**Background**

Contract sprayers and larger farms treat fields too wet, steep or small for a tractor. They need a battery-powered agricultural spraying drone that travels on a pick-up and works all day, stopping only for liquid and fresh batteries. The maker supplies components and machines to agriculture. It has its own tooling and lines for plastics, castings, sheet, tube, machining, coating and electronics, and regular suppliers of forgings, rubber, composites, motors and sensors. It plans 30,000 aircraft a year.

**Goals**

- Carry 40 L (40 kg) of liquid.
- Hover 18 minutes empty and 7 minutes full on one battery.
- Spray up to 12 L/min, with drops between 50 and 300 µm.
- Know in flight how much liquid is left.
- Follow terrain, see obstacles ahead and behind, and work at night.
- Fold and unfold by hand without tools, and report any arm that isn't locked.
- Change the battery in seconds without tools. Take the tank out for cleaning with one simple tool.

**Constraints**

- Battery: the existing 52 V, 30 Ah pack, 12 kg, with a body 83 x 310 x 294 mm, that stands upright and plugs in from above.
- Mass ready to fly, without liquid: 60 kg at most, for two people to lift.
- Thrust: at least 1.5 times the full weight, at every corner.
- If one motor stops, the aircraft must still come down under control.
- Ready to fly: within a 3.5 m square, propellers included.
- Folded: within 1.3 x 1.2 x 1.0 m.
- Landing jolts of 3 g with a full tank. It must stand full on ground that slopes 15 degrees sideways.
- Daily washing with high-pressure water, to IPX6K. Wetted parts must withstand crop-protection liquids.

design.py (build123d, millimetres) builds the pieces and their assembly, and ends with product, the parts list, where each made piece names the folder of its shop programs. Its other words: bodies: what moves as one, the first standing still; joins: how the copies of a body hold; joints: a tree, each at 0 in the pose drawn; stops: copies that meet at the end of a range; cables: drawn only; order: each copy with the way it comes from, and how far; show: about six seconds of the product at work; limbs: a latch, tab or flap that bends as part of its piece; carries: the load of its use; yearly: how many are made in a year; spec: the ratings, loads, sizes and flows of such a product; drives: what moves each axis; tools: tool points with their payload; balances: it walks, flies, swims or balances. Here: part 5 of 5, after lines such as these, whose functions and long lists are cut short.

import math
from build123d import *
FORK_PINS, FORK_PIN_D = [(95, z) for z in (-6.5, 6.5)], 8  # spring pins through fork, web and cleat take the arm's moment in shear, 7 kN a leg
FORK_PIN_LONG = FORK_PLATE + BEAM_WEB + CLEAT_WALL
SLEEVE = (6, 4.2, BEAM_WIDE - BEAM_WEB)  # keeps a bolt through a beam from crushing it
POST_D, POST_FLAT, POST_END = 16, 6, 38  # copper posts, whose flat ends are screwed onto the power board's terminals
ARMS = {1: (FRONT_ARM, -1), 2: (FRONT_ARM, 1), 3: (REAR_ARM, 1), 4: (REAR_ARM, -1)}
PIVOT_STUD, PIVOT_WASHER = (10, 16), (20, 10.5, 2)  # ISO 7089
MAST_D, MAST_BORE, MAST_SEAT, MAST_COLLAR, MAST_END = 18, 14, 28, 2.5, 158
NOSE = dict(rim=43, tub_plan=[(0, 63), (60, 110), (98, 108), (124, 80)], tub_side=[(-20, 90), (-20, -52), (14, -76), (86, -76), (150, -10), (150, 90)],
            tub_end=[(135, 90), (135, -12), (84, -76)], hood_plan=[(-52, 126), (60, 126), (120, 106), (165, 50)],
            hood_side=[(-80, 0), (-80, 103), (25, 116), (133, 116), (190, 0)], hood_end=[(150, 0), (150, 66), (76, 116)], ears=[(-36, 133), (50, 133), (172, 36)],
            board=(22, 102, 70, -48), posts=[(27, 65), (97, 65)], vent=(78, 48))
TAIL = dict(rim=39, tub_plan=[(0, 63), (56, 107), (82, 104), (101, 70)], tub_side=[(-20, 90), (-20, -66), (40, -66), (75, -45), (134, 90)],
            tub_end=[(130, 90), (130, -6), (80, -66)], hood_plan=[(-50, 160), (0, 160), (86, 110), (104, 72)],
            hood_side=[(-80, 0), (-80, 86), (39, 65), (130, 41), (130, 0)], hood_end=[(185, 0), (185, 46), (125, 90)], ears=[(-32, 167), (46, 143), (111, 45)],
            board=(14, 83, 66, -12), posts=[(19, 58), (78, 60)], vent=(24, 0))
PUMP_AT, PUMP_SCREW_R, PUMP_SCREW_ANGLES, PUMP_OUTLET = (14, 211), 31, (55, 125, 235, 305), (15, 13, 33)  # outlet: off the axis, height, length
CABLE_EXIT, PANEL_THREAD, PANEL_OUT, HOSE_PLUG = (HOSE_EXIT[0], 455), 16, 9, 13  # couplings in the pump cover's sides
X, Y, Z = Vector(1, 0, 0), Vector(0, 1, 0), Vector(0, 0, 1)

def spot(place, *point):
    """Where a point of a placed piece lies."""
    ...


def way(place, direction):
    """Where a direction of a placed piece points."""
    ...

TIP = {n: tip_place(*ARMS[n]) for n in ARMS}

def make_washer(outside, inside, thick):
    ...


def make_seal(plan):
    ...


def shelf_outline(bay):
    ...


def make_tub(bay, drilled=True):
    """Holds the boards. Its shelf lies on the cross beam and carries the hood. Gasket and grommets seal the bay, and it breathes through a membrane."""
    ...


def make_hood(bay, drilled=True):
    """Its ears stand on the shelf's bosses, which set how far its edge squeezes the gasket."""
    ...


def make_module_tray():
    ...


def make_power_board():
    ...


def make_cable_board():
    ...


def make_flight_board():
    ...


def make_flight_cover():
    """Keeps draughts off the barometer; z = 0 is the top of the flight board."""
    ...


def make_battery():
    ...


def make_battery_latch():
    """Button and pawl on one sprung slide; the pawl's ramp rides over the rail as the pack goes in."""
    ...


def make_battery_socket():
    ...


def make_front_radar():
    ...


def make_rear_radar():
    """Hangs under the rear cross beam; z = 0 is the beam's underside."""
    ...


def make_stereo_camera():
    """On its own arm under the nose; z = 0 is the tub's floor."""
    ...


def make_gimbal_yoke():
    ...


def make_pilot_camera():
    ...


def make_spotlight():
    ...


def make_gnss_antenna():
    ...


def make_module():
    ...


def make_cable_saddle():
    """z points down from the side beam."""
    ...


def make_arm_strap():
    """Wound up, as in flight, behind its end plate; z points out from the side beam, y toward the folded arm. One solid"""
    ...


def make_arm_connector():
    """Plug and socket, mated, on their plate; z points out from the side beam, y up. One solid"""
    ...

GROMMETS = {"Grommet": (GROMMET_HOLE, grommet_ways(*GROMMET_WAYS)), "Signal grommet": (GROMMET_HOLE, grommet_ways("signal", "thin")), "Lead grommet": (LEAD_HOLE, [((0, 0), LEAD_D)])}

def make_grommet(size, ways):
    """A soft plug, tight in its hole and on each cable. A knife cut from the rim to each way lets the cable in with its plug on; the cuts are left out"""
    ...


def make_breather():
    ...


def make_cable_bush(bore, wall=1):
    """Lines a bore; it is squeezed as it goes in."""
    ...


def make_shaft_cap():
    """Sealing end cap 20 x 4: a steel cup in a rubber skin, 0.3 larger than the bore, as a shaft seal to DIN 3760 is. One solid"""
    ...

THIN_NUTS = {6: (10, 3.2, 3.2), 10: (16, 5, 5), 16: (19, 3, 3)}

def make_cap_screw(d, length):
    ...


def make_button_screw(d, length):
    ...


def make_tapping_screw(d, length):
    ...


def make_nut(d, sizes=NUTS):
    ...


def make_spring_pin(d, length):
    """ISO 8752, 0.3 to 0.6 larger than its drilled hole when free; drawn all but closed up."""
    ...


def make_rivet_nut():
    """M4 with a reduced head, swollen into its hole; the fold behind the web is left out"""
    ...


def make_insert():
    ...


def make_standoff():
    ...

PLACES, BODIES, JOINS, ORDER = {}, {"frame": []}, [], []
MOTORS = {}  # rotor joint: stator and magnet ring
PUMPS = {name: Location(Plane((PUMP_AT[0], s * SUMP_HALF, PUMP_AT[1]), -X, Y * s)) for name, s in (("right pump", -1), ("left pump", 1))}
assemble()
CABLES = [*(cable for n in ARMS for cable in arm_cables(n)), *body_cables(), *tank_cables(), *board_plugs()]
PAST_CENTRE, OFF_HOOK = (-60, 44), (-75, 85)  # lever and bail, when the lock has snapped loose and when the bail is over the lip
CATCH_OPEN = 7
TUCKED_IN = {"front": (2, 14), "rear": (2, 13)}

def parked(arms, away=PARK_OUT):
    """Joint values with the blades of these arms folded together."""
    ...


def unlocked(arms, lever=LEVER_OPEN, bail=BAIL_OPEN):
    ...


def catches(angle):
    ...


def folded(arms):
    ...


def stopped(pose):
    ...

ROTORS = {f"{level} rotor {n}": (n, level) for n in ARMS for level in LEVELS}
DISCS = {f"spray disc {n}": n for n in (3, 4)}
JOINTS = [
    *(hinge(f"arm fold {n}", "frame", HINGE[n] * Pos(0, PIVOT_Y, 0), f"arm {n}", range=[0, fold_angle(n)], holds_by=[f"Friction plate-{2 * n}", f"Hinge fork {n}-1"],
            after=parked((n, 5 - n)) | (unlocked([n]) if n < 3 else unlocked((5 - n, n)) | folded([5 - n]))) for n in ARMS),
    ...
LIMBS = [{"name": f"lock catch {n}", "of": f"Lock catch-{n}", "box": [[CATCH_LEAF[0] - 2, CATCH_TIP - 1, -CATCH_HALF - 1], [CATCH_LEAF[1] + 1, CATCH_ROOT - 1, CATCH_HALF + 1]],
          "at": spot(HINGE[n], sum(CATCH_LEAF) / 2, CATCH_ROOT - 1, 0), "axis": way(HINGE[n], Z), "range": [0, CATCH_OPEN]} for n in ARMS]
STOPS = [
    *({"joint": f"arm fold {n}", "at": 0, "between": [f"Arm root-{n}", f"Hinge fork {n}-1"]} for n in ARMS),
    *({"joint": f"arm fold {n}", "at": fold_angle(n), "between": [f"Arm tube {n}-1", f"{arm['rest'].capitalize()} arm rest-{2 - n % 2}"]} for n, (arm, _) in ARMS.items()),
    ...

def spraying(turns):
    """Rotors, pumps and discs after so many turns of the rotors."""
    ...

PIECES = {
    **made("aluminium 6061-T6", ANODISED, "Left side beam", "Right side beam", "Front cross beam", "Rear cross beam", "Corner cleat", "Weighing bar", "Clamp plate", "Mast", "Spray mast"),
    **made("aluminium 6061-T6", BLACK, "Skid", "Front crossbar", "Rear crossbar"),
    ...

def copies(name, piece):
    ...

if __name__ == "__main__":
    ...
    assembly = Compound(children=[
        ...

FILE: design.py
        *copies("Nose tub", make_tub(NOSE)),  # Nose tub
        *copies("Nose hood", make_hood(NOSE)),  # Nose hood
        *copies("Nose gasket", make_seal(shelf_outline(NOSE))),  # Nose gasket
        *copies("Tail tub", make_tub(TAIL)),  # Tail tub
        *copies("Tail hood", make_hood(TAIL)),  # Tail hood
        *copies("Tail gasket", make_seal(shelf_outline(TAIL))),  # Tail gasket
        *copies("Power distribution board", make_power_board()),  # Power distribution board
        *copies("Cable distribution board", make_cable_board()),  # Cable distribution board
        *copies("Flight controller board", make_flight_board()),  # Flight controller board
        *copies("Flight module cover", make_flight_cover()),  # Flight module cover
        *copies("Module tray", make_module_tray()),  # Module tray
        *copies("Radio module", make_module()),  # Radio module
        *copies("Spray module", make_module()),  # Spray module
        *copies("Battery", make_battery()),  # Battery
        *copies("Battery latch", make_battery_latch()),  # Battery latch
        *copies("Battery socket", make_battery_socket()),  # Battery socket
        *copies("Arm connector", make_arm_connector()),  # Arm connector
        *copies("Front radar", make_front_radar()),  # Front radar
        *copies("Rear radar", make_rear_radar()),  # Rear radar
        *copies("Stereo camera", make_stereo_camera()),  # Stereo camera
        *copies("Camera gimbal", make_gimbal_yoke()),  # Camera gimbal
        *copies("Pilot camera", make_pilot_camera()),  # Pilot camera
        *copies("Spotlight", make_spotlight()),  # Spotlight
        *copies("GNSS antenna", make_gnss_antenna()),  # GNSS antenna
        *copies("Cable saddle", make_cable_saddle()),  # Cable saddle
        *copies("Arm strap", make_arm_strap()),  # Arm strap
        *copies("Grommet", make_grommet(*GROMMETS["Grommet"])),  # Grommet
        *copies("Signal grommet", make_grommet(*GROMMETS["Signal grommet"])),  # Signal grommet
        *copies("Lead grommet", make_grommet(*GROMMETS["Lead grommet"])),  # Lead grommet
        *copies("Breather", make_breather()),  # Breather
        *copies("Cable bush", make_cable_bush(MAST_BORE)),  # Cable bush
        *copies("Post bush", make_cable_bush(POST_D + 2, 1.2)),  # Post bush
        *copies("Shaft cap", make_shaft_cap()),  # Shaft cap
        *copies("Standoff", make_standoff()),  # Standoff
        *copies("Board spacer", make_washer(6, 3.2, 4)),  # Board spacer
        *copies("Crush sleeve", make_washer(*SLEEVE)),  # Crush sleeve
        *copies("Pivot washer", make_washer(*PIVOT_WASHER)),  # Pivot washer
        *copies("Rivet nut M4", make_rivet_nut()),  # Rivet nut M4
        *copies("Insert M3", make_insert()),  # Insert M3
        *copies("Motor dowel", make_spring_pin(3, 10)),  # Motor dowel
        *copies("Lever pin", make_spring_pin(5, 14)),  # Lever pin
        *copies("Fork pin", make_spring_pin(FORK_PIN_D, FORK_PIN_LONG)),  # Fork pin
        *copies("Lock nut M4", make_nut(4)),  # Lock nut M4
        *copies("Lock nut M5", make_nut(5)),  # Lock nut M5
        *copies("Lock nut M10", make_nut(10)),  # Lock nut M10
        *copies("Thin nut M6", make_nut(6, THIN_NUTS)),  # Thin nut M6
        *copies("Thin nut M10", make_nut(10, THIN_NUTS)),  # Thin nut M10
        *copies("Panel nut", make_nut(PANEL_THREAD, THIN_NUTS)),  # Panel nut
        *copies("Cap screw M4x12", make_cap_screw(4, 12)),  # Cap screw M4x12
        *copies("Cap screw M4x16", make_cap_screw(4, 16)),  # Cap screw M4x16
        *copies("Cap screw M4x20", make_cap_screw(4, 20)),  # Cap screw M4x20
        *copies("Cap screw M4x30", make_cap_screw(4, 30)),  # Cap screw M4x30
        *copies("Cap screw M4x35", make_cap_screw(4, 35)),  # Cap screw M4x35
        *copies("Cap screw M5x16", make_cap_screw(5, 16)),  # Cap screw M5x16
        *copies("Cap screw M5x20", make_cap_screw(5, 20)),  # Cap screw M5x20
        *copies("Cap screw M6x16", make_cap_screw(6, 16)),  # Cap screw M6x16
        *copies("Button screw M3x8", make_button_screw(3, 8)),  # Button screw M3x8
        *copies("Button screw M4x8", make_button_screw(4, 8)),  # Button screw M4x8
        *copies("Button screw M4x40", make_button_screw(4, 40)),  # Button screw M4x40
        *copies("Button screw M5x10", make_button_screw(5, 10)),  # Button screw M5x10
        *copies("Button screw M5x45", make_button_screw(5, 45)),  # Button screw M5x45
        *copies("Tapping screw 2.9x9.5", make_tapping_screw(2.9, 9.5)),  # Tapping screw 2.9x9.5
        *copies("Tapping screw 2.9x16", make_tapping_screw(2.9, 16)),  # Tapping screw 2.9x16
        *copies("Tapping screw 3.5x9.5", make_tapping_screw(3.5, 9.5)),  # Tapping screw 3.5x9.5
        *copies("Tapping screw 3.5x13", make_tapping_screw(3.5, 13)),  # Tapping screw 3.5x13
    ])

product = {
    "name": "Agricultural spraying drone, coaxial eight-rotor, 40 L",
    "yearly": 30000,
    "pieces": PIECES,
    "bodies": BODIES,
    "joins": JOINS,
    "joints": JOINTS,
    "limbs": LIMBS,
    "stops": STOPS,
    "drives": [
        *({"joint": name, "by": MOTORS[name], "rated": 10, "peak": 16, "speed": 15000} for name in ROTORS),  # 0.2 N m an ampere; loaded hover asks 8
        *({"joint": name, "by": MOTORS[name], "rated": 0.1, "peak": 0.25, "speed": 96000} for name in DISCS),
        *({"joint": name, "by": MOTORS[name], "rated": 0.08, "peak": 0.2, "speed": 54000} for name in PUMPS),
        {"joint": "camera tilt", "by": MOTORS["camera tilt"], "rated": 0.03, "peak": 0.06, "speed": 90},
    ],
    "tools": [{"on": "Tank-1", "at": [120, 0, 500], "payload_kg": 40}],
    "balances": True,
    "carries": [{"on": ["Tank-1"], "newtons": 392}],
    # Rails:
    #   52 V, 240 A in loaded hover, 616 A peak: battery, socket (800 A), its copper posts, power distribution board (730 A terminals).
    #       The battery's button, or the remote's stop command over the drive CAN and the socket's signal pins, opens the pack's own
    #       switch and so cuts all drives; there is no other stop button. The same pins bring the pack's charge and alarms.
    #   52 V, 154 A peak to each arm: 225 A terminals (plus M6, minus M5, so that the lugs don't swap), two cores of 25 mm2, and for a front arm
    #       a 180 A plug. The pack's fuse and each controller's current limit protect them.
    #   52 V, 4 A, fused on the power distribution board: two link cables to the cable distribution board; from there, fused, to the spray adapter.
    #   12 V, 0.6 A, flight controller and radio: a 100 V, 1 A converter of their own on the cable distribution board.
    #   12 V, 3 A, all else, in six fused branches: a 160 V, 40 W converter there. It is also the flight controller's second supply.
    #   3.3 V: converter on the flight controller. 5 V: spray module.
    # Drivers, inputs and their cables:
    #   8 rotor motors (77 A peak, sensorless, no brake): a speed controller each at the arm tip; its supply leads and phases are 10 mm2.
    #       Each has a PWM throttle line of its own, and the drive CAN as a second way, in the arm's 5.5 mm cable with a keyed plug.
    #       That bus runs out and back through arms 1 and 4, the battery's plug, and arms 3 and 2, and is terminated at both ends.
    #   2 atomizer motors (4 A, driver inside): 3 mm cable from the power distribution board, through arm, mast and rod.
    #   2 pump motors (1.6 A, driver inside), flow meter, level gauge: spray adapter board; one 4 mm cable with an outside plug to the nose.
    #   Camera gimbal (servo and encoder inside), stereo camera, front radar, spotlights, load cells, radio and spray module,
    #       flight controller, lock detectors of arms 1 and 2: cable distribution board. Each camera has an Ethernet pair to the radio module.
    #   Rear radar, lock detectors of arms 3 and 4: power distribution board. Position lights: from a speed controller.
    #   Spray gear, cameras and radars share a second CAN bus, at 250 kbit/s. Radio and GNSS antennas: coaxial leads to the radio module.
    # Liquid: strainer, tank, sump, pump, 10 mm hose, flow meter, quick coupling, 8 mm hose through arm, mast and rod, check valve, spinning disc.
    "cables": CABLES,  # the hoses stand here too; ear clamps, lugs and their screws, and the braided sleeve round each arm's bundle are left out
    "order": ORDER,  # cables and hoses are pulled in before bases, rods, covers and hoods close
    "show": [
        {"move": spraying(3) | {"camera tilt": 75}, "seconds": 2, "steady": True},
        {"move": spraying(5) | {"camera tilt": 0}, "seconds": 1.5, "steady": True},
        {"move": catches(CATCH_OPEN), "seconds": 0.2},
        {"move": unlocked(ARMS, *PAST_CENTRE), "seconds": 0.06},
        {"move": unlocked(ARMS, *OFF_HOOK) | catches(0), "seconds": 0.2},
        {"move": stopped(parked(ARMS)) | unlocked(ARMS), "seconds": 0.8},
        *({"move": folded(arms), "seconds": 0.7} for arms in ((1,), (2, 4), (3,))),
        {"move": stopped(parked(ARMS, TUCKED_IN)) | catches(CATCH_OPEN), "seconds": 0.3},
        {"move": unlocked(ARMS, 0, 0), "seconds": 0.3},
        {"move": catches(0), "seconds": 0.1},
    ],
    "spec": {
        "grams": 50000,
        "volts": 52,
        "watts": 5100,  # hovering with an empty tank; full, it takes 12 kW and lasts 7 minutes
        "run_hours": 0.3,
        "loads": [*({"on": f"Motor base-{2 * n}", "newtons": 425, "way": way(TIP[n], Z), "at": TIP[n].position} for n in (1, 3)),  # full thrust of an arm
                  {"in": "Pump housing-1", "bar": 2}],
        # From the sump's port through each pump; bar is the head in the vented tank, which the pump raises to 2
        "flows": [{"of": "water", "bar": 0.05, "in": spot(at, 0, 6.5, 0), "out": spot(at, PUMP_OUTLET[2] - 6, *PUMP_OUTLET[:2]), "bore": 4} for at in PUMPS.values()],
    },
}
